We sell household clocks through kitchen and furniture shops, and customers keep asking for one with a swinging pendulum and no battery.
Please design a pendulum wall clock for the kitchen, wound by hand with a key.

1. It runs at least 8 days on one winding, so that a weekly habit is enough.
2. Winding takes no more than 0.6 N m. A hard last turn of 1 N m does no damage.
3. Once regulated, it stays within 5 minutes over a week. The owner can correct it by at least 10 minutes a day either way, without tools.
4. The owner sets the time by pushing the minute hand near its tip, with less than 1 N.
5. The dial is at least 200 mm across and can be read from 4 m.
6. It hangs on one ordinary wall screw, 4 mm in the shank and up to 8 mm in the head, and sits steady on uneven plaster.
7. It runs when hung up to 2 degrees out of plumb, with no adjustment inside.
8. It measures at most 280 mm wide, 450 mm high and 115 mm out from the wall, and weighs under 2 kg.
9. It lives in steam and cooking grease at 10 to 35 °C, and its face is wiped with a damp cloth.
10. The works can be looked at and oiled without taking off the dial.
11. We plan 20,000 a year, at a middle price: cost counts, but it must not look cheap.
12. We have woodworking, press, turning, gear-cutting, grinding, moulding, casting, heat-treatment and finishing shops, and the trade's usual suppliers of springs, glass, fasteners and clock parts.

# The design

The height limit fixes the pendulum, and the pendulum fixes the train, so I start there. At 100 beats a minute a pendulum is 358 mm long, and with a dial above it the clock would be about 545 mm high against 450 allowed. At 132 beats the period is 0.909 s and the length 9.81 × (0.909/2π)² = 0.205 m. The whole clock then comes to 393 mm, with the bob in full view under the dial.

**Eight days from a small drum**

A weight would drive the train evenly, but a spring at 0.4 N m gives 0.4 × 2π × 5.3 turns = 13 J in eight days. Even with a fall of 0.4 m, a weight needs 33 N for that, or 3.4 kg. The limit is 2 kg, so it is a mainspring.

I take a stock spring, 16 × 0.3 × 1550 mm, in a 37 mm barrel on a 10 mm core. At 1,700 MPa it gives 16 × 0.3²/6 × 1,700 = 0.41 N m. The coils allow about twelve turns between lying on the wall and lying on the core, and I count on ten. The barrel's 84 teeth drive a 12-leaf pinion, whose 72-tooth wheel drives 14 leaves: 7 × 5.14 = 36 hours a turn. Eight days use 5.3 turns, so weekly winding stays in the upper part of the spring. The barrel keeps driving while the key turns.

From the centre, 96/8 × 80/8 × 33 teeth × 2 gives 7,920 beats an hour, which is 132 a minute. The hands' gearing is 45/15 × 48/12 = 12.

**An escapement that forgives the wall and the maker**

A dead-beat anchor would keep a steadier rate as the spring weakens, but its teeth must land on narrow locking faces, which makes depth critical. I choose a recoil anchor spanning 8.5 teeth. Its front pivot runs in an eccentric bush with 0.25 mm of throw, so depth is set with a screwdriver after the plates are closed.

The clock must start on a crooked nail. The crutch is therefore only friction-tight on the anchor's arbor, under a light spring. The anchor banks on a pin at 7 degrees, and the crutch can travel to 11. The owner starts a wide swing, the crutch slips while the anchor banks, and the beat has set itself when the swing dies down. That covers up to 4 degrees out of plumb.

The pendulum hangs behind the movement, clear of the hands' arbor and the winding arbor. The movement stands on four feet, 36 mm off the backboard, to make room. The rod hooks into a leader whose eye hangs below the plates, where fingers can reach it. The bob is 27 mm across and about 31 g of brass, and rests on an M2.5 nut.

**Hands you push**

A glazed door would keep grease off, but it must be opened for every winding and setting. I leave the hands bare. The centre wheel is loose on its arbor and is pressed against a shoulder by a spring of 28 N. At a friction of 0.15 on its two faces, with mean radii of 2.0 and 2.4 mm, it slips at 28 × 0.15 × 4.4 = 18 to 19 mN m. At 55 mm along the hand that is about 0.35 N. The hour hand sits on a sprung collet and can be turned to agree.

**A face that wipes clean and a case that stays flat on the wall**

Glazed earthenware would suit the face, but one per cent of firing scatter moves its 132 mm screw pitch by 1.3 mm, and a 3.4 mm hole round a 3 mm screw cannot take that. I press the dial in white melamine, 244 × 220 mm. The back is hollowed, the holes are tapered for the pull, and bosses stand behind the four screws. The 60 ticks are sunk 0.4 mm and painted black on their floors. A 0.7 mm line, sunk with them, joins their outer ends, so that the paint runs on as one ring, though a tick's thin film can still crack and flake off alone.

The case behind it is painted wood: a 9 mm plywood backboard, two 7 mm beech sides, and a 10 mm top board and rail housed 3 mm into the sides. All are routed or cut from sheet, so the rail's housings run 2 mm past the rail to clear the cutter's radius. Beech moves across the grain with kitchen damp, so the hour hand stands 2.2 mm off the dial. A steel hanger with a 9 mm eye and a 4.4 mm neck takes the wall screw. The hanger and two 2 mm pads low down give three points on the wall, so the case cannot rock.

**Making the works**

The plates are 1.5 mm brass, 70 × 110 mm, set 27 mm apart on four turned pillars. At 20,000 a year, plates and wheels earn blanking dies; pivot holes are reamed and wheel teeth cut in stacks. The intermediate, third and escape pinions are hobbed in one piece with their arbors, with the shaft beside the leaves thinner than their roots so that the cutter runs out. They are hardened, then ground on pivots and seats. The anchor, click and centre pinion are case-hardened. Barrel, pipe and studs are turned, and hooks and the click's stud are cold-headed. Turned brass pieces that are staked use C260, which spreads without cracking; the other turned brass pieces use free-cutting C360.

I buy the mainspring, suspension, key, wall pads, screws, nuts, washers, clips and pins. The 2 mm banking pin goes into a hole reamed 1.98, so it is always tight.

**Order of assembly**

1. Press the wheels on their arbors, and build the barrel, clutch and anchor groups.
2. Fix pillars, feet and suspension stud to the back plate. Fit stud, bush, banking pin and click work to the front plate.
3. Stand the centre arbor's rear shoulder on a hollow anvil, lay the front plate over it and press on the cannon pinion. The thin rear pivot takes none of the force, but the plate is then captive on the arbor.
4. Stand the other arbors in the back plate, lower the front plate and tighten the nuts. Add the ratchet and the hands' gearing, and set the pallet depth.
5. Glue and screw the case, pin in the suspension, and screw in the movement from the front. Paint the dial's ticks, fit dial and hands, then hook on the pendulum.

**Check against the brief**

1. *Eight days:* the gearing allows it, as ten turns of 36 hours are 15 days; that the weakening spring still keeps up the swing on the eighth day isn't shown (see 7).
2. *Winding:* 0.41 N m worked out, to be tested. At 1 N m with the coils tight, the spring's inner hook carries 200 N, or 64 MPa in shear. The brass barrel teeth carry 48 N on a 3 mm face; the hard turn is to be tested.
3. *Rate:* correction met. The nut gives at least 4.5 mm each way at roughly 3 minutes a day per millimetre. Five minutes a week is to be tested: with a recoil anchor, a light bob and no stopwork, I estimate that the rate shifts by 1.5 to 2 minutes a day from the start of a week to its end. Regulated on the first day alone, that makes 5 to 7 minutes, a miss; regulated over a whole week, under 2, so the instructions must ask for that. From 10 to 35 °C the steel rod adds 12 × 10⁻⁶ × 25/2 × 10,080 = 1.5 minutes.
4. *Setting:* met, at about 0.35 N.
5. *Dial:* width met at 244 mm over the plate; the ring of ticks is 143 × 128 mm, so the buyer must be asked which is meant. Reading from 4 m is to be tested. Ticks as white as the face would show only by a shadow about as wide as they are deep, 0.4 mm, or 0.3 arc minutes at 4 m where the eye resolves about 1. Painted black, which is one more finishing step, the 1.6 mm hour ticks span 1.4 arc minutes, so I expect them to be seen; the 0.7 mm minute ticks span 0.6 and will blur. Paint grips cured melamine poorly, so its hold under grease and a damp cloth is to be tested too.
6. *Hanging:* met, on three points.
7. *Out of plumb:* the beat sets itself up to 4 degrees, but steady running is still to be proved. The running swing is the thin margin: I expect 3 to 4 degrees, and a tooth needs 2.5. Measure it on the first samples, through all eight days; if it falls short, the train needs less friction or a stronger spring, within 0.6 N m at the key.
8. *Size and mass:* met, at 244 × 393 × 100 mm and 1.5 kg.
9. *Kitchen air:* the face wipes clean. The case is open below and nothing seals, so grease will reach the works in time, and steam the bare steel of arbors, anchor and springs; to be tested. A rust protection and a cleaning interval must be settled before release.
10. *Oiling:* met by geometry, to be tried by hand. A 46 mm hole in the right side, under a push-in cover, shows the back pivots and the space between the plates. It ends 2.5 mm forward of the front plate's oil cups; a 36 mm hole from the same rear edge would end 7.5 mm short of them, and they would need a bent oiler, or the dial off. A straight 1 mm wire, put in level with the hands' axis, passes behind the hour wheel and 1 mm clear of the click to the furthest cup, 104 mm in. The front cups are seen nearly edge-on, and the centre's lies 0.5 mm behind the cannon pinion, where the drop must creep in: both are to be tried. The hole leaves 3.5 mm of beech before the dial, with the grain along it. The dial doesn't rest on that strip, and a thumb's 20 N in the middle gives 20 × 46/4 = 230 N mm on 7 × 3.5²/6 = 14 mm³, or 16 MPa, where beech breaks near 100. Whether the strip survives the boring is to be tried too.
11. *Price:* not costed; pieces and tooling must be, at 20,000 a year, before the dies are ordered.

The dial's wall is uneven: 5.5 mm round the sunk field, 4 mm under it, 3.6 mm under the ticks and thinner still in places near the rim. It comes from the sunk field and the rolled edge over a flat hollow, and stays open: if the first pressings show cracks or sink marks, the hollow must be reshaped to an even wall.

design.py (build123d, millimetres) builds the pieces and their assembly, and ends with product, the parts list, where each made piece names the folder of its shop programs. Its other words: bodies: what moves as one, the first standing still; joins: how the copies of a body hold; joints: a tree, each at 0 in the pose drawn; flexible: thin and springy; stops: copies that meet at the end of a range; loops: pins that close a linkage; couples: gears, screws, belts and cables; followers: pushed along until they touch; springs: their two ends; order: each copy with the way it comes from, and how far; show: about six seconds of the product at work; stands: false if it is held, hung or bolted down; mounted: what a wall, door or bench holds; comes_out: pulls right out; along: threaded on before the wire is fixed; in_place: wound, tied or threaded where it sits; yearly: how many are made in a year; spec: the ratings, loads, sizes and flows of such a product; tolerances: datums, sizes and fits that matter, by piece. Part 1 of 2:

FILE: design.py
"""Eight-day pendulum kitchen clock: domed dial plate, wooden wall case, going-barrel movement with recoil anchor."""
from functools import cache
from math import acos, atan2, cos, degrees, pi, radians, sin, tan

from build123d import *

# Pieces are drawn as seen from the front: x to the right, y up, z out of the wall, the hands' axis at x = y = 0.
PLAY, LOOSE, END_PLAY, EDGE = 0.05, 0.15, 0.15, 0.15  # running fit, slip fit in a stamped piece, at each shoulder; chamfer
TIGHT, GROUND, SNUG, KNURLED = 0.05, 0.03, 0.02, 0.01  # press fits: plain in sheet, on a ground seat, under a staked lip, and the size under a knurl
RAMP = 0.3  # length of the taper that leads onto a tight seat
STAKE_W, STAKE_H = 0.6, 0.3  # the lip that is staked over a wheel on a short seat: wider than the bore by, high

# Case
BACK_T, BACK_HALF, TOP = 9, 99, 88
SHOULDER, FOOT_HALF, FOOT_START, FOOT_END = -250, 75, -264, -283
SIDE_T, CASE_HALF, CASE_DEPTH, CHEEK_END, TAIL_END = 7, 85, 72, -118, -237
TAIL_ARCH = [(53, CHEEK_END), (40, -107.5), (26.5, -121)]
TAIL_CURVE = [(23.5, -175), (11, -219), (3, TAIL_END)]
CROSS_T, HOUSING, RAIL_DEPTH, ROUTER_R = 10, 3, 22, 2  # top board and rail, housed in the sides
CROSS_Y, CROSS_HALF = TOP - CROSS_T / 2, CASE_HALF - SIDE_T + HOUSING
COVER_D, COVER_T, COVER_EDGE, COVER_AT = 52, 3, 1.5, 45.5  # the hole ends 2.5 forward of the front plate, the cover 0.5 behind the dial
PLUG_D, FELT_D, FELT_T, LEAD_IN = 46, 46.6, 6, 1  # a felt pad grips in the chamfered hole; a like chamfer under the cover takes a fingernail
SCREW_D, SCREW_HEAD, SCREW_L, SHORT_SCREW_L, CLEAR_D, PILOT_D, PILOT_DEPTH = 3, 6, 25, 10, 3.4, 2.1, 19
BACK_SCREWS = [(x, CROSS_Y) for x in (-45, 45)]
THIN_D, THIN_HEAD, THIN_L, THIN_CLEAR, THIN_PILOT, THIN_DEPTH = 2, 4, 20, 2.4, 1.4, 12  # the screws into the sides' edges
SIDE_SCREW_Y = (50, -50, -150)
SIDE_SCREWS = [(s * (CASE_HALF - SIDE_T / 2), y) for s in (-1, 1) for y in SIDE_SCREW_Y]
HANGER_T, HANGER_PITCH, HANGER_RISE, HANGER_EYE, HANGER_NECK, HANGER_DROP = 2, 18, 19, 9, 4.4, 8  # keyhole for a 4 mm wall screw
HANGER_SCREWS = [(s * HANGER_PITCH / 2, CROSS_Y) for s in (-1, 1)]
WALL_PADS = [(x, -235) for x in (-85, 85)]  # as thick as the hanger: the case lies on three points and keeps its level

# Dial plate; an outline is half its width, the height of its crown, the height of its corners, their radius
DIAL_HALF, DIAL_CROWN, DIAL_CORNER, DIAL_H, DIAL_ROOM = 122, 110, 71, 11, 5.5
DOME_SIDE, DOME_ARCH, DOME_START = 43, 39, 6  # the face rolls off over these widths, on an ellipse from this angle
ROOM = [(0, 7, 7), (3.5, 15, 15), (DIAL_ROOM, 26, 24)]  # hollow back: height, inset of the sides and of the arches
FIELD_DEPTH, FIELD_RIM, FIELD_FLOOR = 1.5, (76, 68.5, 50.5, 2), (73, 65.5, 48.5, 1)
TICKS_OUT, TICKS_IN, TICK_DEPTH, MINUTE_TICK, HOUR_TICK = (71.5, 64, 47.5, 1), (67.5, 59, 43, 1), 0.4, 0.7, 1.6
TICK_LINE, PAINT_T = (70.8, 63.3, 47.1, 1), 0.2  # inner edge of the line that joins the ticks; the paint lies below the face
DIAL_HOLE, BOSS_D, SINK_D, DIAL_HEAD, SCREW_SEAT = 10, 13, 7, 5.6, 7.2
DIAL_SCREWS = [(x, y) for x in (-66, 66) for y in (-CROSS_Y, CROSS_Y)]

# Hands: half outlines along the hand, and their angles from twelve
HAND_T, WASHER_T, HAND_SQUARE, MINUTE_ANGLE = 0.5, 0.5, 2.2, 237
HOUR_ANGLE = (8 * 360 + MINUTE_ANGLE) / 12
MINUTE_HAND = [(-14, 0.4), (-9, 1.7), (0, 2.2), (33, 2.4), (35, 4.8), (37, 4.8), (41.5, 1.2), (46, 2.8), (51, 1.1), (62, 0.4)]
HOUR_HAND = [(0, 2.8), (24, 3), (26, 6.3), (28.5, 6.3), (32, 2.4), (36, 1.2), (41, 2.2), (47, 0.4)]
MINUTE_BOSS, HOUR_BOSS, MINUTE_SLOT, HOUR_SLOT = 11.5, 13, (8, 37, 2), (9, 29, 2.6)  # slot: from, to, width
# The hour hand is staked on a collet whose four fingers are sprung onto the pipe: it turns at 18 mN m and pulls off with 7 N
COLLET_Z, COLLET_D, COLLET_FLANGE, COLLET_SLIT, COLLET_SLIT_L, COLLET_GRIP, COLLET_SPREAD = 37, 6, 8, 0.6, 8, 2, 0.08

# Movement frame
PLATE_W, PLATE_H, PLATE_T, GAP = 70, 110, 1.5, 27
FOOT_H, FOOT_W, FOOT_T, FOOT_WEB, FOOT_REACH = 36, 10, 1.5, 9, 19
WORKS = BACK_T + FOOT_H + PLATE_T
FRONT, PIVOT_OUT = GAP + PLATE_T, PLATE_T + 0.5
PILLAR_X, PILLAR_Y, PILLAR_D = 28, 46, 6
SPIGOT_D, SPIGOT_L, RELIEF_D, RELIEF_END, STUD_THREAD, STUD_L = 4, 1.1, 2.3, 2.2, 3, 6.5  # the pillars' ends, for M3 nuts
PILLARS = [(x, y) for x in (-PILLAR_X, PILLAR_X) for y in (-PILLAR_Y, PILLAR_Y)]
FOOT_SCREWS = [(x + FOOT_REACH * x / PILLAR_X, y) for x, y in PILLARS]
WINDOWS = [((-19, 20), 18, 34), ((-19, -30), 18, 18)]
LOCK_D, LOCK_T = 6.2, 0.8  # lock washers under the M3 nuts
OIL_SINK = 0.5  # depth of the cup outside each pivot hole of the train
BOARD_HOLES = [(BACK_SCREWS + HANGER_SCREWS, CLEAR_D), (SIDE_SCREWS, THIN_CLEAR), (FOOT_SCREWS, PILOT_D)]
BOARD_SINKS = [(BACK_SCREWS, SCREW_HEAD), (SIDE_SCREWS, THIN_HEAD)]

# Gears: module, teeth, profile shift. 36 hours a barrel turn, 132 beats a minute, motion work 12:1
# Cycloidal in the trade; involute here
BARREL, INTER_PINION = (0.5, 84, -0.3), (0.5, 12, 0.3)
INTER_WHEEL, CENTRE_PINION = (0.5, 72, -0.2), (0.5, 14, 0.2)
CENTRE_WHEEL, THIRD_PINION = (0.4, 96, -0.5), (0.4, 8, 0.5)
THIRD_WHEEL, ESCAPE_PINION = (0.4, 80, -0.5), (0.4, 8, 0.5)
MINUTE_WHEEL, CANNON_PINION = (0.4, 45, -0.2), (0.4, 15, 0.2)
HOUR_WHEEL, MINUTE_PINION = (0.4, 48, -0.3), (0.4, 12, 0.3)
PRESSURE_ANGLE, BACKLASH, WHEEL_T, HEAVY_WHEEL_T, RIM, SPOKE = 20, 0.04, 1.2, 1.5, 2, 2.4
ESCAPE_TEETH, ESCAPE_R, ESCAPE_ROOT, ESCAPE_T = 33, 13, 10, 1
ESCAPE_LAND, ESCAPE_APEX, ESCAPE_FILLET = 0.8, (8, -1), 0.5  # degrees of tip; radius and angle at which the flanks of a gap would meet; its root
WINDING_DROP, ESCAPE_RISE, ANCHOR_RISE = 26, 22, 19


def apart(wheel, pinion):
    return wheel[0] * (wheel[1] + pinion[1]) / 2


def polar(r, angle):
    return r * cos(radians(angle)), r * sin(radians(angle))


def planted(y, from_centre, from_y, side):
    """The arbor that lies at two given distances from the centre and from (0, y)."""
    along = (from_centre**2 - from_y**2 + y**2) / (2 * y)
    return side * (from_centre**2 - along**2) ** 0.5, along


CENTRE, WINDER, ESCAPE, ANCHOR = (0, 0), (0, -WINDING_DROP), (0, ESCAPE_RISE), (0, ESCAPE_RISE + ANCHOR_RISE)
INTER = planted(-WINDING_DROP, apart(INTER_WHEEL, CENTRE_PINION), apart(BARREL, INTER_PINION), -1)
THIRD = planted(ESCAPE_RISE, apart(CENTRE_WHEEL, THIRD_PINION), apart(THIRD_WHEEL, ESCAPE_PINION), 1)
MOTION = (0, apart(MINUTE_WHEEL, CANNON_PINION))

# Holes, which have reamer sizes, and the rear faces of the wheels
FINE_PIVOT, PIVOT, CENTRE_PIVOT, WINDER_PIVOT, BARREL_JOURNAL = 1.2, 2, 3.5, 6, 8
INTER_BORE, CENTRE_BORE, THIRD_BORE, ESCAPE_BORE, ANCHOR_BORE, CRUTCH_BORE = 3, 5.5, 2, 2, 3, 2.5
CANNON_BORE, MINUTE_BORE, HOUR_BORE, PIPE_D, CLICK_BORE, CLICK_RIVET = 3, 3.8, 6, 5, 4, 3
INTER_Z, CENTRE_Z, THIRD_Z, ESCAPE_Z, ANCHOR_Z, CRUTCH_Z = 21, 23.5, 21.4, 19.6, 19.1, 1.5
CANNON_Z, MINUTE_Z, HOUR_Z, HOUR_HAND_Z, MINUTE_HAND_Z = 29, 29.8, 33.2, 46.2, 47.8  # the hour hand stands 2.2 off the dial, as the sides swell and shrink

# Barrel and winding work; the mainspring gives about 0.4 N m and ten turns, of which eight days take 5.3
BARREL_Z, BARREL_L, BARREL_D, BARREL_BORE, BARREL_WALL, BARREL_FACE, LID_D = 0.8, 19.4, 40, 37, 1.5, 3, 38
LID_TIGHT = 0.05  # turned to js7, in an H7 seat; a tap on the arbor drives the lid out
SPRING_W, SPRING_T, SPRING_HALF_TURNS, CORE_D = 16, 0.3, 38, 10
HOOK_D, HOOK_L, HOOK_NECK, HOOK_OUT, HOOK_HEAD, HOOK_HEAD_T = 2, 3, 2.6, 0.5, 3.6, 0.6  # the neck is the shoulder that keeps the head off the drum or arbor
HOOK_Z, HOOK_DEPTH, HOOK_SEAT = BARREL_Z + BARREL_L / 2, HOOK_L + 1.5, (BARREL_BORE**2 - HOOK_NECK**2) ** 0.5 / 2
KEY_SQUARE, KEY_PLAY, KEY_Z, SQUARE_END = 4, 0.1, 33, 42  # takes a no. 7 clock key
RATCHET_TEETH, RATCHET_R, RATCHET_ROOT, RATCHET_T, RATCHET_SQUARE, RATCHET_Z = 18, 9.5, 8.1, 2, 4.6, FRONT + 0.2
CLICK, CLICK_BOSS, CLICK_BACK, CLICK_Z = (10.5, -14.5), 10.5, 2.1, FRONT + 0.1
CLICK_NOSE = [(-1.1, -2), (-1.1, -8.6), (-2.3, -11.2), (CLICK_BACK, -11.2), (CLICK_BACK, -7), (3.5, -2)]
# The click spring stands on a washer, level with the middle of the click, and presses it with 0.8 N: free, its loop stands open by the preload angle
WIRE_D, WIRE_LOOP, WIRE_LEG, WIRE_TAIL, WIRE_DOWN, WIRE_BEND, WIRE_PRELOAD, WIRE_WASHER_T = 0.7, 1.9, 27, 12, 3, 1.4, 4, 0.8
WIRE_SCREW, WIRE_Z = (CLICK[0] + CLICK_BACK + WIRE_D / 2 + WIRE_LOOP, -50.5), FRONT + WIRE_WASHER_T + WIRE_D / 2

# Clutch: 28 N press the centre pinion against its arbor's shoulder, so the train drives the hands and a finger slips them at 19 mN m
CLUTCH_Z, CLUTCH_L, CLUTCH_FREE, CLUTCH_D, CLUTCH_WIRE, COLLAR_L = 12.5, 7, 10, 5.6, 0.8, 3

# Escapement: the anchor spans 8.5 teeth and frees one at 2.5 degrees each way, with 2 degrees of drop on either pallet; its fork banks on a pin
ANCHOR_T, ENTRY_TIP, EXIT_TIP, PALLET_L, PALLET_SLOPE = 2, (-8.75, -10.2), (9.2, -10.7), 5, 12
ENTRY_HEEL, EXIT_HEEL = (tuple(t + d for t, d in zip(tip, polar(PALLET_L, way - PALLET_SLOPE))) for tip, way in ((ENTRY_TIP, 180), (EXIT_TIP, 90)))
BANKING, BANK_PIN, BANK_PIN_L, BANK_RISE = 7, 2, 10, 7
BANK_HOLE = 1.98  # reamed under size, to grip the m6 pin
FORK_HALF = BANK_PIN / 2 + BANK_RISE * sin(radians(BANKING))
FORK = [(FORK_HALF, BANK_RISE - 2), (FORK_HALF, BANK_RISE + 2), (4.5, BANK_RISE + 2), (4.5, 2.5)]
ANCHOR_OUTLINE = [ENTRY_TIP, ENTRY_HEEL, (-14.5, -5), *[(-x, y) for x, y in FORK[::-1]], *FORK, (13.5, -3), (13.5, -6.5), EXIT_TIP, EXIT_HEEL, (3, -4), (-6, -4), (-11, -7.2)]
# The anchor's front pivot runs in an eccentric bush, riveted friction-tight, which a screwdriver turns to set the pallets' depth
BUSH_D, BUSH_THROW, BUSH_HEAD, BUSH_HEAD_T, BUSH_SLOT, BUSH_SLOT_DEPTH = 4, 0.25, 7, 1.5, 1, 1.2
BUSH, BANK = (ANCHOR[0] + BUSH_THROW, ANCHOR[1]), (ANCHOR[0], ANCHOR[1] + BANK_RISE)
# The crutch is friction-tight: 4.6 N press it on a clip, and it slips at 2 mN m once the anchor banks, so a wide swing that dies down sets the beat
CRUTCH_T, CRUTCH_L, CRUTCH_BOSS, CRUTCH_RING, CRUTCH_SWING = 1, 31, 6, 10, 11
CRUTCH_SPRING_D, CRUTCH_WIRE, CRUTCH_FREE, CRUTCH_SPRING_L = 4.3, 0.5, 23, ANCHOR_Z - CRUTCH_Z - CRUTCH_T
FINGER_W, FINGER_END, FINGER_TIP, FINGER_Y = 2, -12.5, 3.5, ANCHOR[1] - CRUTCH_L

# Pendulum: it keeps time with the bob 0.5 higher than drawn; the nut reaches 5 lower and 9 higher, and a turn is 1.4 minutes a day
SUSPENSION, HANG_Y, EYE_Y, PENDULUM_Z = (0, 49.5), 34, -73, -8
BLOCK_L, BLOCK_W, BLOCK_T, BLADE_T, SLIT_W, SLIT_L, CROSS_PIN, CROSS_PIN_L, HANG_PIN = 6, 5, 1.5, 0.05, 1.6, 6.5, 2, 12, 1.6
LEADER_T, LEADER_W, LEADER_TIP, LEADER_LIFT = 0.6, 7, 2, 0.8  # the crutch lets it lift 0.8 at most, and its hooks need 3 to come off
EYE_W, EYE_L, EYE_NECK, PADDLE_W = 6, 14, 2.7, 11  # the eye hangs below the movement, in reach of the fingers
LEADER_R, LEADER_TOP = (HANG_PIN + LEADER_T) / 2 + LOOSE, HANG_Y - LOOSE  # its hooks: mean radius and middle
SUSPENSION_Z = PENDULUM_Z + LEADER_R
ROD_D, ROD_END, ROD_THREAD, ROD_HOOK_R, ROD_JOG, ROD_CRANK, ROD_TIP = 2.5, -194, 16, 2.5, 15, 10, 4
ROD_TOP = EYE_Y + ROD_D / 2 - ROD_HOOK_R + 0.1  # the middle of its hook
LEADER_SLOTS = [(HANG_Y - 7, 14, BLOCK_T + 0.2), (FINGER_Y - CRUTCH_T / 2 - LEADER_LIFT, 6, FINGER_W + 0.2)]  # lower end, length, width
BOB_D, BOB_RIM, BOB_DOME, BOB_Y, BOB_BORE = 27, 5.5, 1.2, -174, 2.6
SEAM_Z, SEAM_W, SEAM_DEPTH = 1.7, 0.4, 0.2  # the line round the bob's rim


def tip_d(gear):
    """Eight-leaf pinions are topped, to keep a land on their tips."""
    module, teeth, shift = gear
    return module * (teeth + 2 * shift + (1.6 if teeth < 10 else 2))


def root_d(gear):
    module, teeth, shift = gear
    return module * (teeth + 2 * shift - 2.5)


def pivoted(d, steps):
    """An arbor's two pivots round the given steps."""
    return [(0, -PIVOT_OUT), (d - PLAY, END_PLAY), *steps, (d - PLAY, steps[-1][1] + END_PLAY + PIVOT_OUT)]


def staked(bore, z):
    """A wheel's seat up to z, and the lip beyond it."""
    return (bore + SNUG, z), (bore + STAKE_W, z + STAKE_H)


# Turned pieces, as rows of (diameter, the z up to which it runs)
SHOULDER_Z, RATCHET_CLIP_Z, CRUTCH_CLIP_Z = GAP - END_PLAY, RATCHET_Z + RATCHET_T + 0.1, CRUTCH_Z - 0.5
PILLAR = [(0, -STUD_L), (STUD_THREAD, -RELIEF_END), (RELIEF_D, -SPIGOT_L), (SPIGOT_D - PLAY, 0), (PILLAR_D, GAP),
          (SPIGOT_D - PLAY, GAP + SPIGOT_L), (RELIEF_D, GAP + RELIEF_END), (STUD_THREAD, GAP + STUD_L)]
SUSPENSION_STUD = [(0, -8.5), (PILLAR_D, 0), *staked(SPIGOT_D, PLATE_T)]  # staked with its slit upright
WINDING_ARBOR = [(0, -PIVOT_OUT), (WINDER_PIVOT - PLAY, END_PLAY), (BARREL_JOURNAL - PLAY, HOOK_Z - 8.1), (CORE_D, HOOK_Z + 8.1),
                 (BARREL_JOURNAL - PLAY, SHOULDER_Z), (WINDER_PIVOT - PLAY, RATCHET_CLIP_Z), (4, RATCHET_CLIP_Z + 0.75), (WINDER_PIVOT - PLAY, KEY_Z), (5.2, SQUARE_END)]
WINDING_SQUARES = [(KEY_SQUARE - KEY_PLAY, KEY_Z, SQUARE_END), (RATCHET_SQUARE - LOOSE, RATCHET_Z, KEY_Z)]  # across flats, from, to
INTER_ARBOR = pivoted(PIVOT, [(3.5, 16.5), (tip_d(INTER_PINION), INTER_Z), (INTER_BORE + GROUND, INTER_Z + HEAVY_WHEEL_T + 0.5), (2.9, SHOULDER_Z)])
THIRD_ARBOR = pivoted(FINE_PIVOT, [(1.9, THIRD_Z - 0.5), (THIRD_BORE + GROUND, THIRD_Z + WHEEL_T), (tip_d(THIRD_PINION), 25.7), (2.3, SHOULDER_Z)])
ESCAPE_ARBOR = pivoted(FINE_PIVOT, [(1.9, ESCAPE_Z - 0.5), (ESCAPE_BORE + GROUND, ESCAPE_Z + ESCAPE_T), (tip_d(ESCAPE_PINION), 23.2), (1.9, SHOULDER_Z)])
ANCHOR_BUSH = [(0, GAP - STAKE_H), (BUSH_D + STAKE_W, GAP), (BUSH_D, FRONT), (BUSH_HEAD, FRONT + BUSH_HEAD_T)]
ANCHOR_ARBOR = pivoted(FINE_PIVOT, [(CRUTCH_BORE - PLAY, CRUTCH_CLIP_Z), (1.9, CRUTCH_CLIP_Z + 0.55), (CRUTCH_BORE - PLAY, CRUTCH_Z + 2 * CRUTCH_T), (2.9, ANCHOR_Z - 0.5),
                                    (ANCHOR_BORE + GROUND, ANCHOR_Z + ANCHOR_T), (4, SHOULDER_Z - STAKE_H)])
CLUTCH_END, CANNON_END, SQUARE_L = CENTRE_Z + 2, 32.5, HAND_T - 0.1
CENTRE_ARBOR = [(0, -PIVOT_OUT), (PIVOT - PLAY, END_PLAY), (2.9, CLUTCH_Z - COLLAR_L - 0.5), (CANNON_BORE + KNURLED, CLUTCH_Z), (CENTRE_PIVOT - PLAY, CLUTCH_END), (CLUTCH_D, SHOULDER_Z),
                (CENTRE_PIVOT - PLAY, CANNON_Z), (CANNON_BORE + KNURLED, CANNON_END), (CANNON_BORE - PLAY, MINUTE_HAND_Z + SQUARE_L), (1.45, MINUTE_HAND_Z + SQUARE_L + 0.9), (2, MINUTE_HAND_Z + 3.5)]
CENTRE_SLEEVE = [(0, CLUTCH_Z + CLUTCH_L), (tip_d(CENTRE_PINION), CENTRE_Z), *staked(CENTRE_BORE, CENTRE_Z + WHEEL_T), (4.6, CLUTCH_END)]
COLLAR = [(0, CLUTCH_Z - COLLAR_L), (CLUTCH_D, CLUTCH_Z)]
CANNON = [(0, CANNON_Z), (tip_d(CANNON_PINION), CANNON_END)]
MINUTE_SLEEVE = [(0, FRONT + 0.1), (3.2, MINUTE_Z - STAKE_H), (MINUTE_BORE + STAKE_W, MINUTE_Z), (MINUTE_BORE + SNUG, MINUTE_Z + WHEEL_T), (tip_d(MINUTE_PINION), 35)]
HOUR_PIPE = [(0, CANNON_END + 0.1), (7, HOUR_Z), *staked(HOUR_BORE, HOUR_Z + WHEEL_T), (5.8, COLLET_Z), (PIPE_D + COLLET_SPREAD, COLLET_Z + COLLET_GRIP), (PIPE_D - PLAY, MINUTE_HAND_Z - 0.2)]
HOUR_COLLET = [(0, COLLET_Z), (COLLET_D, HOUR_HAND_Z - 0.8), (COLLET_FLANGE, HOUR_HAND_Z), *staked(COLLET_D, HOUR_HAND_Z + HAND_T)]
MINUTE_CLIP_Z = MINUTE_SLEEVE[-1][1] + 0.1 + WASHER_T  # the washer under the clip keeps the hour wheel in mesh
MINUTE_STUD = [(0, GAP - 0.8), (3.5, GAP), (PIVOT + TIGHT, FRONT), (PIVOT - PLAY, MINUTE_CLIP_Z), (1.5, MINUTE_CLIP_Z + 0.45), (PIVOT - PLAY, MINUTE_CLIP_Z + 1.3)]

CLICK_STUD = [(0, GAP - 0.8), (1.5 * CLICK_RIVET, GAP), (CLICK_RIVET - PLAY, FRONT), (CLICK_BORE - LOOSE, CLICK_Z + RATCHET_T + 0.1), (7, CLICK_Z + RATCHET_T + 1.3)]
HOOK = [(HOOK_NECK, HOOK_OUT), (HOOK_HEAD, HOOK_OUT + HOOK_HEAD_T)]
SPRING_HOOK = [(0, -HOOK_L), (HOOK_D + KNURLED, 0), *HOOK]
BARREL_HOOK = [(0, HOOK_SEAT - BARREL_D / 2 - 0.6), (1.5 * HOOK_D, HOOK_SEAT - BARREL_D / 2), (HOOK_D - PLAY, 0), *HOOK]
DRUM = [(0, BARREL_Z), (BARREL_D, BARREL_Z + BARREL_L - BARREL_FACE), (tip_d(BARREL), BARREL_Z + BARREL_L)]
LID = [(0, BARREL_Z), (LID_D + LID_TIGHT, BARREL_Z + BARREL_WALL)]

# The plates' holes: (place, diameter)
TRAIN_PIVOTS = [(INTER, PIVOT), (THIRD, FINE_PIVOT), (ESCAPE, FINE_PIVOT)]

BACK_PIVOTS, FRONT_PIVOTS = [*TRAIN_PIVOTS, (CENTRE, PIVOT), (ANCHOR, FINE_PIVOT)], [*TRAIN_PIVOTS, (CENTRE, CENTRE_PIVOT)]
FRAME_HOLES = [(WINDER, WINDER_PIVOT), *[(p, SPIGOT_D) for p in PILLARS]]
BACK_HOLES = [*FRAME_HOLES, (SUSPENSION, SPIGOT_D)]
FRONT_HOLES = [*FRAME_HOLES, (MOTION, PIVOT), (CLICK, CLICK_RIVET), (BUSH, BUSH_D), (BANK, BANK_HOLE)]
WIRE_HOLE = (WIRE_SCREW[0] + WIRE_LOOP, WIRE_SCREW[1] + WIRE_TAIL)
WIRE_HOLES = [(WIRE_HOLE, WIRE_D + 0.1), (WIRE_SCREW, 3.1)]
CRUTCH_WINDOW = ((0, FINGER_Y - 0.5), round(2 * CRUTCH_L * sin(radians(CRUTCH_SWING)) + FINGER_W), 8)
UP, DOWN = (Align.CENTER, Align.CENTER, Align.MIN), (Align.CENTER, Align.CENTER, Align.MAX)
FROM_BEHIND, ACROSS, UPRIGHT = Rot(180, 0, 0), Rot(0, -90, 0), Rot(-90, 0, 0)


def contour(rows):
    """The (radius, z) corners of a turned piece, with its two ends chamfered."""
    points = [(d / 2, z) for (_, z0), (d, z1) in zip(rows, rows[1:]) for z in (z0, z1)]
    (r0, z0), (r1, z1) = points[0], points[-1]
    return [(r0 - EDGE, z0), (r0, z0 + EDGE), *points[1:-1], (r1, z1 - EDGE), (r1 - EDGE, z1)]


def turned(rows, bore=0, gear=None):
    """A stepped round piece; the row as wide as the gear's tips has its teeth, one of them on +x."""
    core = [(root_d(gear) - 0.01 if gear and d == tip_d(gear) else d, z) for d, z in rows]
    with BuildPart() as piece:
        with BuildSketch(Plane.XZ):
            Polygon((0, rows[-1][1]), (0, rows[0][1]), *contour(core), align=None)
        revolve(axis=Axis.Z)
        for (_, z0), (d, z1) in zip(rows, rows[1:]):
            if gear and d == tip_d(gear):
                extrude(Pos(0, 0, z0) * toothed(gear), z1 - z0, dir=(0, 0, 1))
        if bore:
            Hole(bore / 2, rows[-1][1])
    return piece.part


def toothed(gear):
    """The outline of an involute gear, each flank as one arc."""
    module, teeth, shift = gear
    alpha, root, tip = radians(PRESSURE_ANGLE), root_d(gear) / 2, tip_d(gear) / 2
    base = module * teeth / 2 * cos(alpha)
    half = (pi / 2 + 2 * shift * tan(alpha) - BACKLASH / module) / teeth + tan(alpha) - alpha
    rolls = [(r, acos(min(base / r, 1))) for r in (root, (root + tip) / 2, tip)]
    flank = [(r, degrees(half - tan(a) + a)) for r, a in rolls]
    edges = []
    for k in range(teeth):
        rise, fall, following = ([polar(r, 360 * n / teeth + side * a) for r, a in flank] for n, side in ((k, -1), (k, 1), (k + 1, -1)))
        edges += [Edge.make_three_point_arc(*rise), Edge.make_line(rise[2], fall[2]), Edge.make_three_point_arc(*fall[::-1]), Edge.make_line(fall[0], following[0])]
    return Face(Wire(edges))


def crossings(root_r, bore):
    """The four windows between a wheel's spokes."""
    with BuildSketch() as windows:
        Circle(root_r - RIM)
        Circle(bore / 2 + 2.5, mode=Mode.SUBTRACT)
        for turn in (0, 90):
            Rectangle(2 * root_r, SPOKE, rotation=turn, mode=Mode.SUBTRACT)
        fillet(windows.vertices(), 0.7)
    return windows.sketch


def wheel(outline, thickness, bore, root_r=None):
    with BuildPart() as piece:
        with BuildSketch():
            add(outline)
            Circle(bore / 2, mode=Mode.SUBTRACT)
            if root_r:
                add(crossings(root_r, bore), mode=Mode.SUBTRACT)
        extrude(amount=thickness)
    return piece.part


def arched(half, crown, corner, radius):
    """Straight sides under arches: the outline of the dial plate and of its field."""
    with BuildSketch() as shape:
        with BuildLine():
            for s in (1, -1):
                Line((s * half, -s * corner), (s * half, s * corner))
                ThreePointArc((s * half, s * corner), (0, s * crown), (-s * half, s * corner))
        make_face()
        fillet(shape.vertices(), radius)
    return shape.sketch


def domed(rows, ruled=False):
    with BuildPart() as dome:
        for z, side, arch in rows:
            with BuildSketch(Plane.XY.offset(z)):
                add(arched(DIAL_HALF - side, DIAL_CROWN - arch, DIAL_CORNER - arch / 2, 6 + side / 4))
        loft(ruled=ruled)
    return dome.part


@cache
def dial_holes():
    with BuildPart() as holes:
        with Locations(CENTRE, WINDER):
            Cone(DIAL_HOLE / 2 - 0.2, DIAL_HOLE / 2 + 0.2, DIAL_H, align=UP)
        with Locations(*DIAL_SCREWS):
            Cone(CLEAR_D / 2, CLEAR_D / 2 + 0.2, DIAL_H, align=UP)
        with Locations(*[(x, y, SCREW_SEAT + (SINK_D - DIAL_HEAD) / 2) for x, y in DIAL_SCREWS]):
            Cone(SCREW_D / 2, SINK_D / 2, (SINK_D - SCREW_D) / 2, align=DOWN)
            Cone(SINK_D / 2, SINK_D / 2 + 0.2, DIAL_H - SCREW_SEAT, align=UP)
    return holes.part


def tick_marks(height):
    """The ticks and the line that joins their outer ends, up from the floor they are sunk to."""
    with BuildPart() as marks:
        with BuildSketch(Plane.XY.offset(DIAL_H - FIELD_DEPTH - TICK_DEPTH)):
            Circle(DIAL_HALF)
            add(arched(*TICK_LINE), mode=Mode.SUBTRACT)
            for count, width in ((60, MINUTE_TICK), (12, HOUR_TICK)):
                with PolarLocations(TICKS_OUT[0], count):
                    Rectangle(40, width)
            add(arched(*TICKS_OUT), mode=Mode.INTERSECT)
            add(arched(*TICKS_IN), mode=Mode.SUBTRACT)
        extrude(amount=height)
    return marks.part


@cache
def dial_front():
    with BuildPart() as front:
        (rim, low), arc = polar(1, DOME_START), [polar(1, DOME_START + (90 - DOME_START) * k / 8) for k in range(9)]
        add(domed([(DIAL_H * (s - low) / (1 - low), DOME_SIDE * (1 - c / rim), DOME_ARCH * (1 - c / rim)) for c, s in arc]))
        floor = Plane.XY.offset(DIAL_H - FIELD_DEPTH)
        with BuildSketch(floor):
            add(arched(*FIELD_FLOOR))
        with BuildSketch(Plane.XY.offset(DIAL_H)):
            add(arched(*FIELD_RIM))
        loft(mode=Mode.SUBTRACT)
        add(tick_marks(TICK_DEPTH), mode=Mode.SUBTRACT)
        add(dial_holes(), mode=Mode.SUBTRACT)
    return front.part


@cache
def dial_room():
    with BuildPart() as room:
        add(domed(ROOM, ruled=True))
        with Locations(*DIAL_SCREWS):
            Cone(BOSS_D / 2 - 1, BOSS_D / 2, DIAL_H, align=UP, mode=Mode.SUBTRACT)
    return room.part


def make_dial_plate():
    with BuildPart() as dial:
        add(dial_front())
        add(dial_room(), mode=Mode.SUBTRACT)
    return dial.part


def make_tick_paint():
    return tick_marks(PAINT_T)


def make_backboard():
    with BuildPart() as board:
        with BuildSketch() as outline:
            with BuildLine():
                right = [(FOOT_HALF, FOOT_START), (FOOT_HALF, SHOULDER), (BACK_HALF, SHOULDER), (BACK_HALF, TOP)]
                Polyline(*right, *[(-x, y) for x, y in right[::-1]])
                ThreePointArc((-FOOT_HALF, FOOT_START), (0, FOOT_END), (FOOT_HALF, FOOT_START))
            make_face()
            fillet([v for v in outline.vertices() if (abs(v.X), v.Y) == (FOOT_HALF, SHOULDER)], ROUTER_R)
            for places, d in BOARD_HOLES:
                with Locations(*places):
                    Circle(d / 2, mode=Mode.SUBTRACT)
        extrude(amount=BACK_T)
        for places, head in BOARD_SINKS:
            with Locations(*places):
                Cone(head / 2, head / 4, head / 4, align=UP, mode=Mode.SUBTRACT)
    return board.part


def side_board():
    """x runs forward from the backboard, z from the outer face inward."""
    with BuildPart() as board:
        with BuildSketch():
            with BuildLine():
                Polyline(TAIL_CURVE[2], (0, TAIL_END), (0, TOP), (CASE_DEPTH, TOP), (CASE_DEPTH, CHEEK_END), TAIL_ARCH[0])
                ThreePointArc(*TAIL_ARCH)
                edge = Line(TAIL_ARCH[2], TAIL_CURVE[0])
                for point in TAIL_CURVE[1:]:
                    edge = TangentArc(edge @ 1, point, tangent=edge % 1)
            make_face()
        extrude(amount=SIDE_T)
        with BuildSketch(Plane.XY.offset(SIDE_T)):
            with Locations((CASE_DEPTH / 2, CROSS_Y)):
                Rectangle(CASE_DEPTH, CROSS_T)
            with Locations((CASE_DEPTH, -CROSS_Y)):
                RectangleRounded(2 * (RAIL_DEPTH + ROUTER_R), CROSS_T, ROUTER_R)
        extrude(amount=-HOUSING, mode=Mode.SUBTRACT)
        with Locations(*[Plane.YZ * Pos(y, SIDE_T / 2) for y in SIDE_SCREW_Y]):
            Cylinder(THIN_PILOT / 2, THIN_DEPTH, align=UP, mode=Mode.SUBTRACT)
    return board.part


def make_right_side():
    with BuildPart() as board:
        add(side_board())
        with Locations((COVER_AT, 0)):
            Hole(PLUG_D / 2)  # to watch and oil the works
            Cone(PLUG_D / 2 + LEAD_IN, PLUG_D / 2, LEAD_IN, align=UP, mode=Mode.SUBTRACT)
    return board.part


def make_left_side():
    return mirror(side_board(), Plane.XY)


def cross_board(depth, rear_screws=()):
    """z runs forward to the front edge, which lies at z = 0."""
    with BuildPart() as board:
        Box(2 * CROSS_HALF, CROSS_T, depth, align=DOWN)
        with Locations(*{(x, 0) for x, _ in DIAL_SCREWS}):
            Hole(PILOT_D / 2, PILOT_DEPTH)
        for x, _ in rear_screws:
            with Locations((x, 0, -depth)):
                Hole(PILOT_D / 2, PILOT_DEPTH)
    return board.part


def make_top_board():
    return cross_board(CASE_DEPTH, BACK_SCREWS + HANGER_SCREWS)


def make_rail():
    return cross_board(RAIL_DEPTH)


def make_side_cover():
    with BuildPart() as cover:
        Cylinder(COVER_D / 2, COVER_T, align=UP)
        fillet(cover.edges().sort_by(Axis.Z)[-1], COVER_EDGE)
        chamfer(cover.edges().sort_by(Axis.Z)[0], LEAD_IN)
    return cover.part


def make_cover_felt():
    return ring(0, FELT_D, FELT_T)


def make_hanger():
    """z = 0 lies on the wall."""
    with BuildPart() as hanger:
        with BuildSketch() as outline:
            half = HANGER_PITCH / 2 + 10
            Polygon((-half, -7), (half, -7), (0, HANGER_RISE + 20), align=None)
            fillet(outline.vertices().group_by(Axis.Y)[0], 4)
            fillet(outline.vertices().sort_by(Axis.Y)[-1], 8)
            with GridLocations(HANGER_PITCH, 0, 2, 1):
                Circle(CLEAR_D / 2, mode=Mode.SUBTRACT)
            with Locations((0, HANGER_RISE - HANGER_DROP)):
                Circle(HANGER_EYE / 2, mode=Mode.SUBTRACT)
            SlotCenterPoint((0, HANGER_RISE - HANGER_DROP / 2), (0, HANGER_RISE), HANGER_NECK, mode=Mode.SUBTRACT)
        extrude(amount=HANGER_T)
        with GridLocations(HANGER_PITCH, 0, 2, 1):
            Cone(SCREW_HEAD / 2, SCREW_HEAD / 4, SCREW_HEAD / 4, align=UP, mode=Mode.SUBTRACT)
    return hanger.part


def plate(pivots, holes, windows, outside):
    """outside: the face that has the oil sinks, with z into the metal."""
    with BuildPart() as piece:
        with BuildSketch():
            RectangleRounded(PLATE_W, PLATE_H, 5)
            for place, width, height in windows:
                with Locations(place):
                    RectangleRounded(width, height, 1.5, mode=Mode.SUBTRACT)
            for place, d in pivots + holes:
                with Locations(place):
                    Circle(d / 2, mode=Mode.SUBTRACT)
        extrude(amount=PLATE_T)
        for place, d in pivots:
            with Locations(Pos(place) * outside):
                Cone(d / 2 + OIL_SINK, d / 2, OIL_SINK, align=UP, mode=Mode.SUBTRACT)
    return piece.part


def make_back_plate():
    return plate(BACK_PIVOTS, BACK_HOLES, [*WINDOWS, CRUTCH_WINDOW], Pos(0, 0, 0))


def make_front_plate():
    return plate(FRONT_PIVOTS, FRONT_HOLES + WIRE_HOLES, WINDOWS, Pos(0, 0, PLATE_T) * FROM_BEHIND)


def make_anchor_bush(rows=ANCHOR_BUSH):
    with BuildPart() as bush:
        add(turned(rows))
        with Locations((-BUSH_THROW, 0, FRONT + BUSH_HEAD_T)):
            Hole(FINE_PIVOT / 2)
            Box(2 * BUSH_HEAD, BUSH_SLOT, BUSH_SLOT_DEPTH, align=DOWN, mode=Mode.SUBTRACT)
    return bush.part


def make_foot():
    with BuildPart() as foot:
        with BuildSketch(Plane.XZ):
            with BuildLine():
                top, sole = -FOOT_T / 2, FOOT_T / 2 - FOOT_H
                FilletPolyline((-FOOT_W / 2, top), (FOOT_WEB, top), (FOOT_WEB, sole), (FOOT_REACH + FOOT_W / 2, sole), radius=1.5 * FOOT_T)
            trace(line_width=FOOT_T)
        extrude(amount=FOOT_W / 2, both=True)
        with Locations((0, 0), (FOOT_REACH, 0)):
            Hole(CLEAR_D / 2)
    return foot.part


def make_pillar():
    return turned(PILLAR)


def make_barrel():
    with BuildPart() as barrel:
        add(turned(DRUM, BARREL_JOURNAL, BARREL))
        with Locations((0, 0, BARREL_Z)):
            Cylinder(BARREL_BORE / 2, BARREL_L - BARREL_WALL, align=UP, mode=Mode.SUBTRACT)
            Cylinder(LID_D / 2, BARREL_WALL, align=UP, mode=Mode.SUBTRACT)
        with BuildSketch(Plane.XZ):
            with Locations((0, HOOK_Z)):
                Circle(HOOK_D / 2)
        extrude(amount=-BARREL_D, mode=Mode.SUBTRACT)
    return barrel.part


def make_barrel_lid():
    return turned(LID, BARREL_JOURNAL)


def squared(rows, squares):
    """A turned arbor with squares milled on it."""
    with BuildPart() as arbor:
        add(turned(rows))
        for size, start, end in squares:
            with BuildSketch(Plane.XY.offset(start)):
                Circle(size)
                Rectangle(size, size, mode=Mode.SUBTRACT)
            extrude(amount=end - start, mode=Mode.SUBTRACT)
    return arbor.part


def make_winding_arbor():
    with BuildPart() as arbor:
        add(squared(WINDING_ARBOR, WINDING_SQUARES))
        with Locations(Plane.XZ.offset(-CORE_D / 2) * Pos(0, HOOK_Z)):
            Hole(HOOK_D / 2, HOOK_DEPTH)
    return arbor.part


def make_spring_hook():
    return turned(SPRING_HOOK)


def make_barrel_hook():
    return turned(BARREL_HOOK)


def make_mainspring():
    """Half wound; its first half turn lies on the arbor, its last on the barrel's wall."""
    inner, outer = (CORE_D + SPRING_T) / 2, (BARREL_BORE - SPRING_T) / 2
    step = (outer - inner - 2.6) / (SPRING_HALF_TURNS - 1)
    radii = [inner, inner, *(inner + 1.3 + k * step for k in range(SPRING_HALF_TURNS)), outer, outer]
    with BuildPart() as spring:
        with BuildSketch():
            with BuildLine():
                for side in (-SPRING_T / 2, SPRING_T / 2):
                    for k, (a, b) in enumerate(zip(radii, radii[1:])):
                        CenterArc(((a - b) / 2 * (-1) ** k, 0), (a + b) / 2 + side, 180 * k, 180)
                for x in (inner, -outer):
                    Line((x - SPRING_T / 2, 0), (x + SPRING_T / 2, 0))
            make_face()
        extrude(amount=SPRING_W / 2, both=True)
        eye = HOOK_HEAD / 2 + PLAY
        for r, side in ((inner, -1), (outer, 1)):
            with Locations((side * (eye - HOOK_NECK / 2), r - 0.2, 0)):
                Cylinder(eye, 1.4, rotation=(90, 0, 0), mode=Mode.SUBTRACT)
    return spring.part


def saw_teeth(count, corners):
    """A wheel's outline from the (radius, angle) corners of one tooth."""
    return Face(Wire.make_polygon([polar(r, a + 360 * k / count) for k in range(count) for r, a in corners]))


def make_ratchet():
    with BuildPart() as ratchet:
        with BuildSketch():
            add(saw_teeth(RATCHET_TEETH, [(RATCHET_R, -3), (RATCHET_R, 0), (RATCHET_ROOT, 0), (RATCHET_ROOT, 3)]))
            Rectangle(RATCHET_SQUARE, RATCHET_SQUARE, mode=Mode.SUBTRACT)
        extrude(amount=RATCHET_T)
    return ratchet.part


def make_click():
    with BuildPart() as click:
        with BuildSketch():
            Circle(CLICK_BOSS / 2)
            Polygon(*CLICK_NOSE, align=None)
            Circle(CLICK_BORE / 2, mode=Mode.SUBTRACT)
        extrude(amount=RATCHET_T)
    return click.part


def wire(path, d):
    with BuildPart() as piece:
        with BuildSketch(Plane(path @ 0, z_dir=path % 0)):
            Circle(d / 2)
        sweep(path=path)
    return piece.part


def make_click_spring():
    """Looped under its screw, with the tail turned down into the plate."""
    with BuildLine() as path:
        FilletPolyline((WIRE_LOOP, WIRE_TAIL, -WIRE_DOWN), (WIRE_LOOP, WIRE_TAIL, 0), (WIRE_LOOP, 0, 0), radius=WIRE_BEND)
        CenterArc((0, 0), WIRE_LOOP, 0, -180)
        Line((-WIRE_LOOP, 0), (-WIRE_LOOP, WIRE_LEG))
    return wire(path.wire(), WIRE_D)


def make_click_stud():
    return turned(CLICK_STUD)


def make_intermediate_arbor():
    return turned(INTER_ARBOR, gear=INTER_PINION)


def make_intermediate_wheel():
    return wheel(toothed(INTER_WHEEL), HEAVY_WHEEL_T, INTER_BORE, root_d(INTER_WHEEL) / 2)

def make_centre_arbor():
    return squared(CENTRE_ARBOR, [(HAND_SQUARE - PLAY, MINUTE_HAND_Z, MINUTE_HAND_Z + SQUARE_L)])

def make_centre_pinion():
    return turned(CENTRE_SLEEVE, CENTRE_PIVOT, CENTRE_PINION)


def make_centre_wheel():
    return wheel(toothed(CENTRE_WHEEL), WHEEL_T, CENTRE_BORE, root_d(CENTRE_WHEEL) / 2)


def make_clutch_spring():
    return ring(CLUTCH_D - 2 * CLUTCH_WIRE, CLUTCH_D, CLUTCH_L)


def make_clutch_collar():
    return turned(COLLAR, CANNON_BORE)


def make_third_arbor():
    return turned(THIRD_ARBOR, gear=THIRD_PINION)


def make_third_wheel():
    return wheel(toothed(THIRD_WHEEL), WHEEL_T, THIRD_BORE, root_d(THIRD_WHEEL) / 2)


def make_escape_arbor():
    return turned(ESCAPE_ARBOR, gear=ESCAPE_PINION)


def make_escape_wheel():
    with BuildSketch() as teeth:
        add(saw_teeth(ESCAPE_TEETH, [(ESCAPE_R, -ESCAPE_LAND), (ESCAPE_R, 0), ESCAPE_APEX]))
        fillet([v for v in teeth.vertices() if Vector(v).length < ESCAPE_ROOT], ESCAPE_FILLET)
    return wheel(teeth.sketch, ESCAPE_T, ESCAPE_BORE, ESCAPE_ROOT)


def make_anchor_arbor():
    return turned(ANCHOR_ARBOR)


def make_anchor():
    return wheel(Face(Wire.make_polygon(ANCHOR_OUTLINE)), ANCHOR_T, ANCHOR_BORE)


def make_crutch():
    """Its ring passes round the escape arbor; its finger reaches back through the plate and the leader, and is turned down behind it."""
    neck, end = 2.5 - CRUTCH_L, FINGER_END - CRUTCH_Z
    with BuildPart() as crutch:
        with BuildSketch():
            Circle(CRUTCH_BOSS / 2)
            Rectangle(FINGER_W, -neck, align=(Align.CENTER, Align.MAX))
            Circle(CRUTCH_BORE / 2, mode=Mode.SUBTRACT)
            with Locations((0, -ANCHOR_RISE)):
                Circle(CRUTCH_RING / 2 + FINGER_W)
                Circle(CRUTCH_RING / 2, mode=Mode.SUBTRACT)
        extrude(amount=CRUTCH_T)
        with BuildSketch(Plane.YZ):
            with BuildLine():
                FilletPolyline((neck, CRUTCH_T / 2), (-CRUTCH_L, CRUTCH_T / 2), (-CRUTCH_L, end), (-CRUTCH_L - FINGER_TIP, end), radius=1.5 * CRUTCH_T)
            trace(line_width=CRUTCH_T)
        extrude(amount=FINGER_W / 2, both=True)
    return crutch.part


def make_crutch_spring():
    return ring(CRUTCH_SPRING_D - 2 * CRUTCH_WIRE, CRUTCH_SPRING_D, CRUTCH_SPRING_L)


def make_suspension_stud(rows=SUSPENSION_STUD):
    with BuildPart() as stud:
        add(turned(rows))
        with Locations((0, 0, SUSPENSION_STUD[0][1])):
            Box(SLIT_W, PILLAR_D, SLIT_L, align=UP, mode=Mode.SUBTRACT)
        with Locations(Plane.YZ * Pos(0, SUSPENSION_Z + PLATE_T)):
            Hole(CROSS_PIN / 2)
    return stud.part


def make_suspension_spring():
    """Bought: a steel blade in its upper block; x is up from the hands' axis, z across the blade."""
    with BuildPart() as spring:
        with Locations((SUSPENSION[1], 0)):
            Box(BLOCK_L, BLOCK_W, BLOCK_T)
            Box(SUSPENSION[1] - HANG_Y - BLOCK_L / 2, BLOCK_W - 1, BLADE_T, align=(Align.MAX, Align.CENTER, Align.CENTER))
            Hole((CROSS_PIN + PLAY) / 2)
    return spring.part


def make_suspension_block():
    """The lower block of the same unit, with the pin that the leader hangs on."""
    with BuildPart() as block:
        with Locations((HANG_Y, 0)):
            Box(BLOCK_L, BLOCK_W, BLOCK_T)
            Cylinder(HANG_PIN / 2, LEADER_W + 1)
    return block.part


def leader_flat(top):
    """A strip with a slot for the suspension's block, one for the crutch, and an eye that narrows to the rod."""
    with BuildSketch() as flat:
        with Locations((0, EYE_Y)):
            Rectangle(LEADER_W, top - EYE_Y, align=(Align.CENTER, Align.MIN))
        with Locations((0, EYE_Y + EYE_L / 2)):
            RectangleRounded(PADDLE_W, EYE_L + PADDLE_W - EYE_W + 1, 3)
        for y, length, width in LEADER_SLOTS:
            with Locations((0, y + length / 2)):
                RectangleRounded(width, length, 0.4, mode=Mode.SUBTRACT)
        with BuildLine():
            neck, mouth = EYE_NECK / 2, EYE_W / 2
            side = [(neck, EYE_Y + neck), (mouth, EYE_Y + 5), (mouth, EYE_Y + EYE_L - mouth)]
            for s in (1, -1):
                Polyline(*[(s * x, y) for x, y in side])
            CenterArc((0, EYE_Y + neck), neck, 180, 180)
            CenterArc((0, EYE_Y + EYE_L - mouth), mouth, 0, 180)
        make_face(mode=Mode.SUBTRACT)
    return flat.sketch


def make_leader():
    """Its top is curled into two hooks for the suspension's pin."""
    with BuildPart() as leader:
        with BuildSketch(Plane.YZ):
            with BuildLine():
                CenterArc((LEADER_TOP, LEADER_R), LEADER_R, -90, 180)
                Line((LEADER_TOP, 2 * LEADER_R), (LEADER_TOP - LEADER_TIP, 2 * LEADER_R))
            trace(line_width=LEADER_T)
        extrude(amount=LEADER_W / 2, both=True)
        with Locations((0, HANG_Y)):
            Box(LEADER_SLOTS[0][2], LEADER_W, LEADER_W, mode=Mode.SUBTRACT)
        extrude(leader_flat(LEADER_TOP), LEADER_T / 2, both=True)
    return leader.part


def make_pendulum_rod():
    """The hook is cranked, so that the rod hangs plumb under it."""
    crank = ROD_TOP - ROD_CRANK
    with BuildLine(Plane.YZ) as path:
        FilletPolyline((ROD_END, 0), (crank - ROD_HOOK_R / tan(radians(ROD_JOG)), 0), (crank, -ROD_HOOK_R), (ROD_TOP, -ROD_HOOK_R), radius=2 * ROD_HOOK_R)
        CenterArc((ROD_TOP, 0), ROD_HOOK_R, -90, 180)
        Line((ROD_TOP, ROD_HOOK_R), (ROD_TOP - ROD_TIP, ROD_HOOK_R))
    return wire(path.wire(), ROD_D)


def make_bob():
    with BuildPart() as bob:
        with BuildSketch(Plane.XZ):
            with BuildLine():
                r, z = BOB_D / 2, BOB_RIM / 2
                for s in (1, -1):
                    TangentArc((0, s * (z + BOB_DOME)), (r, s * z), tangent=(1, 0))
                Line((r, z), (r, -z))
                Line((0, z + BOB_DOME), (0, -z - BOB_DOME))
            make_face()
        revolve(axis=Axis.Z)
        with BuildSketch(Plane.XY.offset(SEAM_Z)):
            Circle(BOB_D)
            Circle(BOB_D / 2 - SEAM_DEPTH, mode=Mode.SUBTRACT)
        extrude(amount=SEAM_W / 2, both=True, mode=Mode.SUBTRACT)
        with Locations(Plane.XZ):
            Hole(BOB_BORE / 2)
    return bob.part


def make_cannon_pinion():
    return turned(CANNON, CANNON_BORE, CANNON_PINION)


def make_minute_stud():
    return turned(MINUTE_STUD)


def make_minute_pinion():
    return turned(MINUTE_SLEEVE, PIVOT, MINUTE_PINION)


def make_minute_wheel():
    return wheel(toothed(MINUTE_WHEEL), WHEEL_T, MINUTE_BORE)


def make_hour_pipe(rows=HOUR_PIPE):
    with BuildPart() as pipe:
        add(turned(rows))
        with Locations((0, 0, COLLET_Z + COLLET_GRIP)):
            Cone((PIPE_D + COLLET_SPREAD) / 2, (PIPE_D - PLAY) / 2, RAMP, align=UP)  # spreads the collet's fingers
        Hole(CANNON_BORE / 2, MINUTE_HAND_Z)
    return pipe.part


def make_hour_wheel():
    return wheel(toothed(HOUR_WHEEL), WHEEL_T, HOUR_BORE)


def hand(half, boss, slot):
    with BuildPart() as piece:
        with BuildSketch():
            Polygon(*[(x, -y) for x, y in half], *half[::-1], align=None)
            Circle(boss / 2)
            with Locations(((slot[0] + slot[1]) / 2, 0)):
                SlotOverall(slot[1] - slot[0], slot[2], mode=Mode.SUBTRACT)
        extrude(amount=HAND_T)
    return piece.part


def make_minute_hand():
    with BuildPart() as piece:
        add(hand(MINUTE_HAND, MINUTE_BOSS, MINUTE_SLOT))
        Box(HAND_SQUARE, HAND_SQUARE, 2 * HAND_T, mode=Mode.SUBTRACT)
    return piece.part


def make_hour_hand():
    with BuildPart() as piece:
        add(hand(HOUR_HAND, HOUR_BOSS, HOUR_SLOT))
        Hole(COLLET_D / 2)
    return piece.part


def make_hour_collet(rows=HOUR_COLLET):
    with BuildPart() as collet:
        add(turned(rows, PIPE_D))
        with Locations(*[Pos(0, 0, COLLET_Z) * Rot(0, 0, turn) for turn in (0, 90)]):
            Box(COLLET_SLIT, COLLET_FLANGE, COLLET_SLIT_L, align=UP, mode=Mode.SUBTRACT)
    return collet.part


# Bought parts
def wood_screw(d, length, head, crown, countersunk=True):
    with BuildPart() as screw:
        with BuildSketch(Plane.XZ):
            with BuildLine():
                Polyline((0, crown), (0, -length), (d / 2, d - length), (d / 2, (d - head) / 2 * countersunk), (head / 2, 0))
                if crown:
                    TangentArc((0, crown), (head / 2, 0), tangent=(1, 0))
                else:
                    Line((0, 0), (head / 2, 0))
            make_face()
        revolve(axis=Axis.Z)
        with Locations((0, 0, crown)):
            Box(head, d / 4, 0.8 * d if crown else d / 2, mode=Mode.SUBTRACT)
    return screw.part


def headed(d, length, head, height):
    with BuildPart() as piece:
        Cylinder(d / 2, length, align=DOWN)
        Cylinder(head / 2, height, align=UP)
    return piece.part


def nut(d, flats, height):
    with BuildPart() as piece:
        with BuildSketch():
            RegularPolygon(flats / 2, 6, major_radius=False)
            Circle(d / 2, mode=Mode.SUBTRACT)
        extrude(amount=height)
    return piece.part


def ring(bore, d, height, gap=0):
    """A disc, washer or tube; with a gap, an E-clip."""
    with BuildPart() as piece:
        Cylinder(d / 2, height, align=UP)
        if bore:
            Hole(bore / 2)
        if gap:
            Box(d, gap, d, align=(Align.MIN, Align.CENTER, Align.CENTER), mode=Mode.SUBTRACT)
    return piece.part


def tapered(d, end_d, length):
    with BuildPart() as piece:
        Cone(end_d / 2, d / 2, length, align=DOWN)
    return piece.part


def make_key():
    # Kept on the top board
    with BuildPart() as key:
        with BuildSketch():
            with GridLocations(0, 22, 1, 2):
                Circle(10)
            Rectangle(10, 22)
        extrude(amount=1, both=True)
        with BuildSketch(Plane.YZ.offset(-5)):
            Circle(3.5)
        extrude(amount=45)
        with Locations((40, 0)):
            Box(28, KEY_SQUARE, KEY_SQUARE, mode=Mode.SUBTRACT)
    return key.part


CASE = Plane((0, 0, -FOOT_END), x_dir=(0, -1, 0), z_dir=(-1, 0, 0)).location
CASE_FRONT = BACK_T + CASE_DEPTH


def on_case(place, z, turn=0):
    return CASE * Pos(*place, z) * Rot(0, 0, turn)


def at(place, z=0, turn=0):
    return on_case(place, WORKS + z, turn)


def spot(place, z=0):
    return list(at(place, z).position)


def bearing(place, mate):
    return degrees(atan2(mate[1] - place[1], mate[0] - place[0]))


def facing(place, mate, z=0, gear=None):
    """A pinion turns a leaf toward its mate; a wheel, whose gear is given, a gap."""
    return at(place, z, bearing(place, mate) + (180 / gear[1] if gear else 0))


if __name__ == "__main__":
    inter_turn = (bearing(WINDER, INTER) * BARREL[1] + 180) / INTER_PINION[1]
    m3_nut, lock, pillar, foot = nut(3, 5.5, 2.4), ring(3.1, LOCK_D, LOCK_T), make_pillar(), make_foot()
    nut_seats = [*[at(p, -PLATE_T - FOOT_T) * FROM_BEHIND for p in PILLARS], *[at(p, FRONT) for p in PILLARS]]
    assembly = Compound(children=[
        on_case(CENTRE, 0) * make_backboard(),  # Backboard-1
        on_case((CASE_HALF, 0), BACK_T) * ACROSS * make_right_side(),  # Right side-1
        on_case((-CASE_HALF, 0), BACK_T) * ACROSS * make_left_side(),  # Left side-1
        on_case((0, CROSS_Y), CASE_FRONT) * make_top_board(),  # Top board-1
        on_case((0, -CROSS_Y), CASE_FRONT) * make_rail(),  # Rail-1
        on_case((CASE_HALF, 0), BACK_T + COVER_AT) * Rot(0, 90, 0) * make_side_cover(),  # Side cover-1
        on_case((CASE_HALF, 0), BACK_T + COVER_AT) * ACROSS * make_cover_felt(),  # Cover felt-1
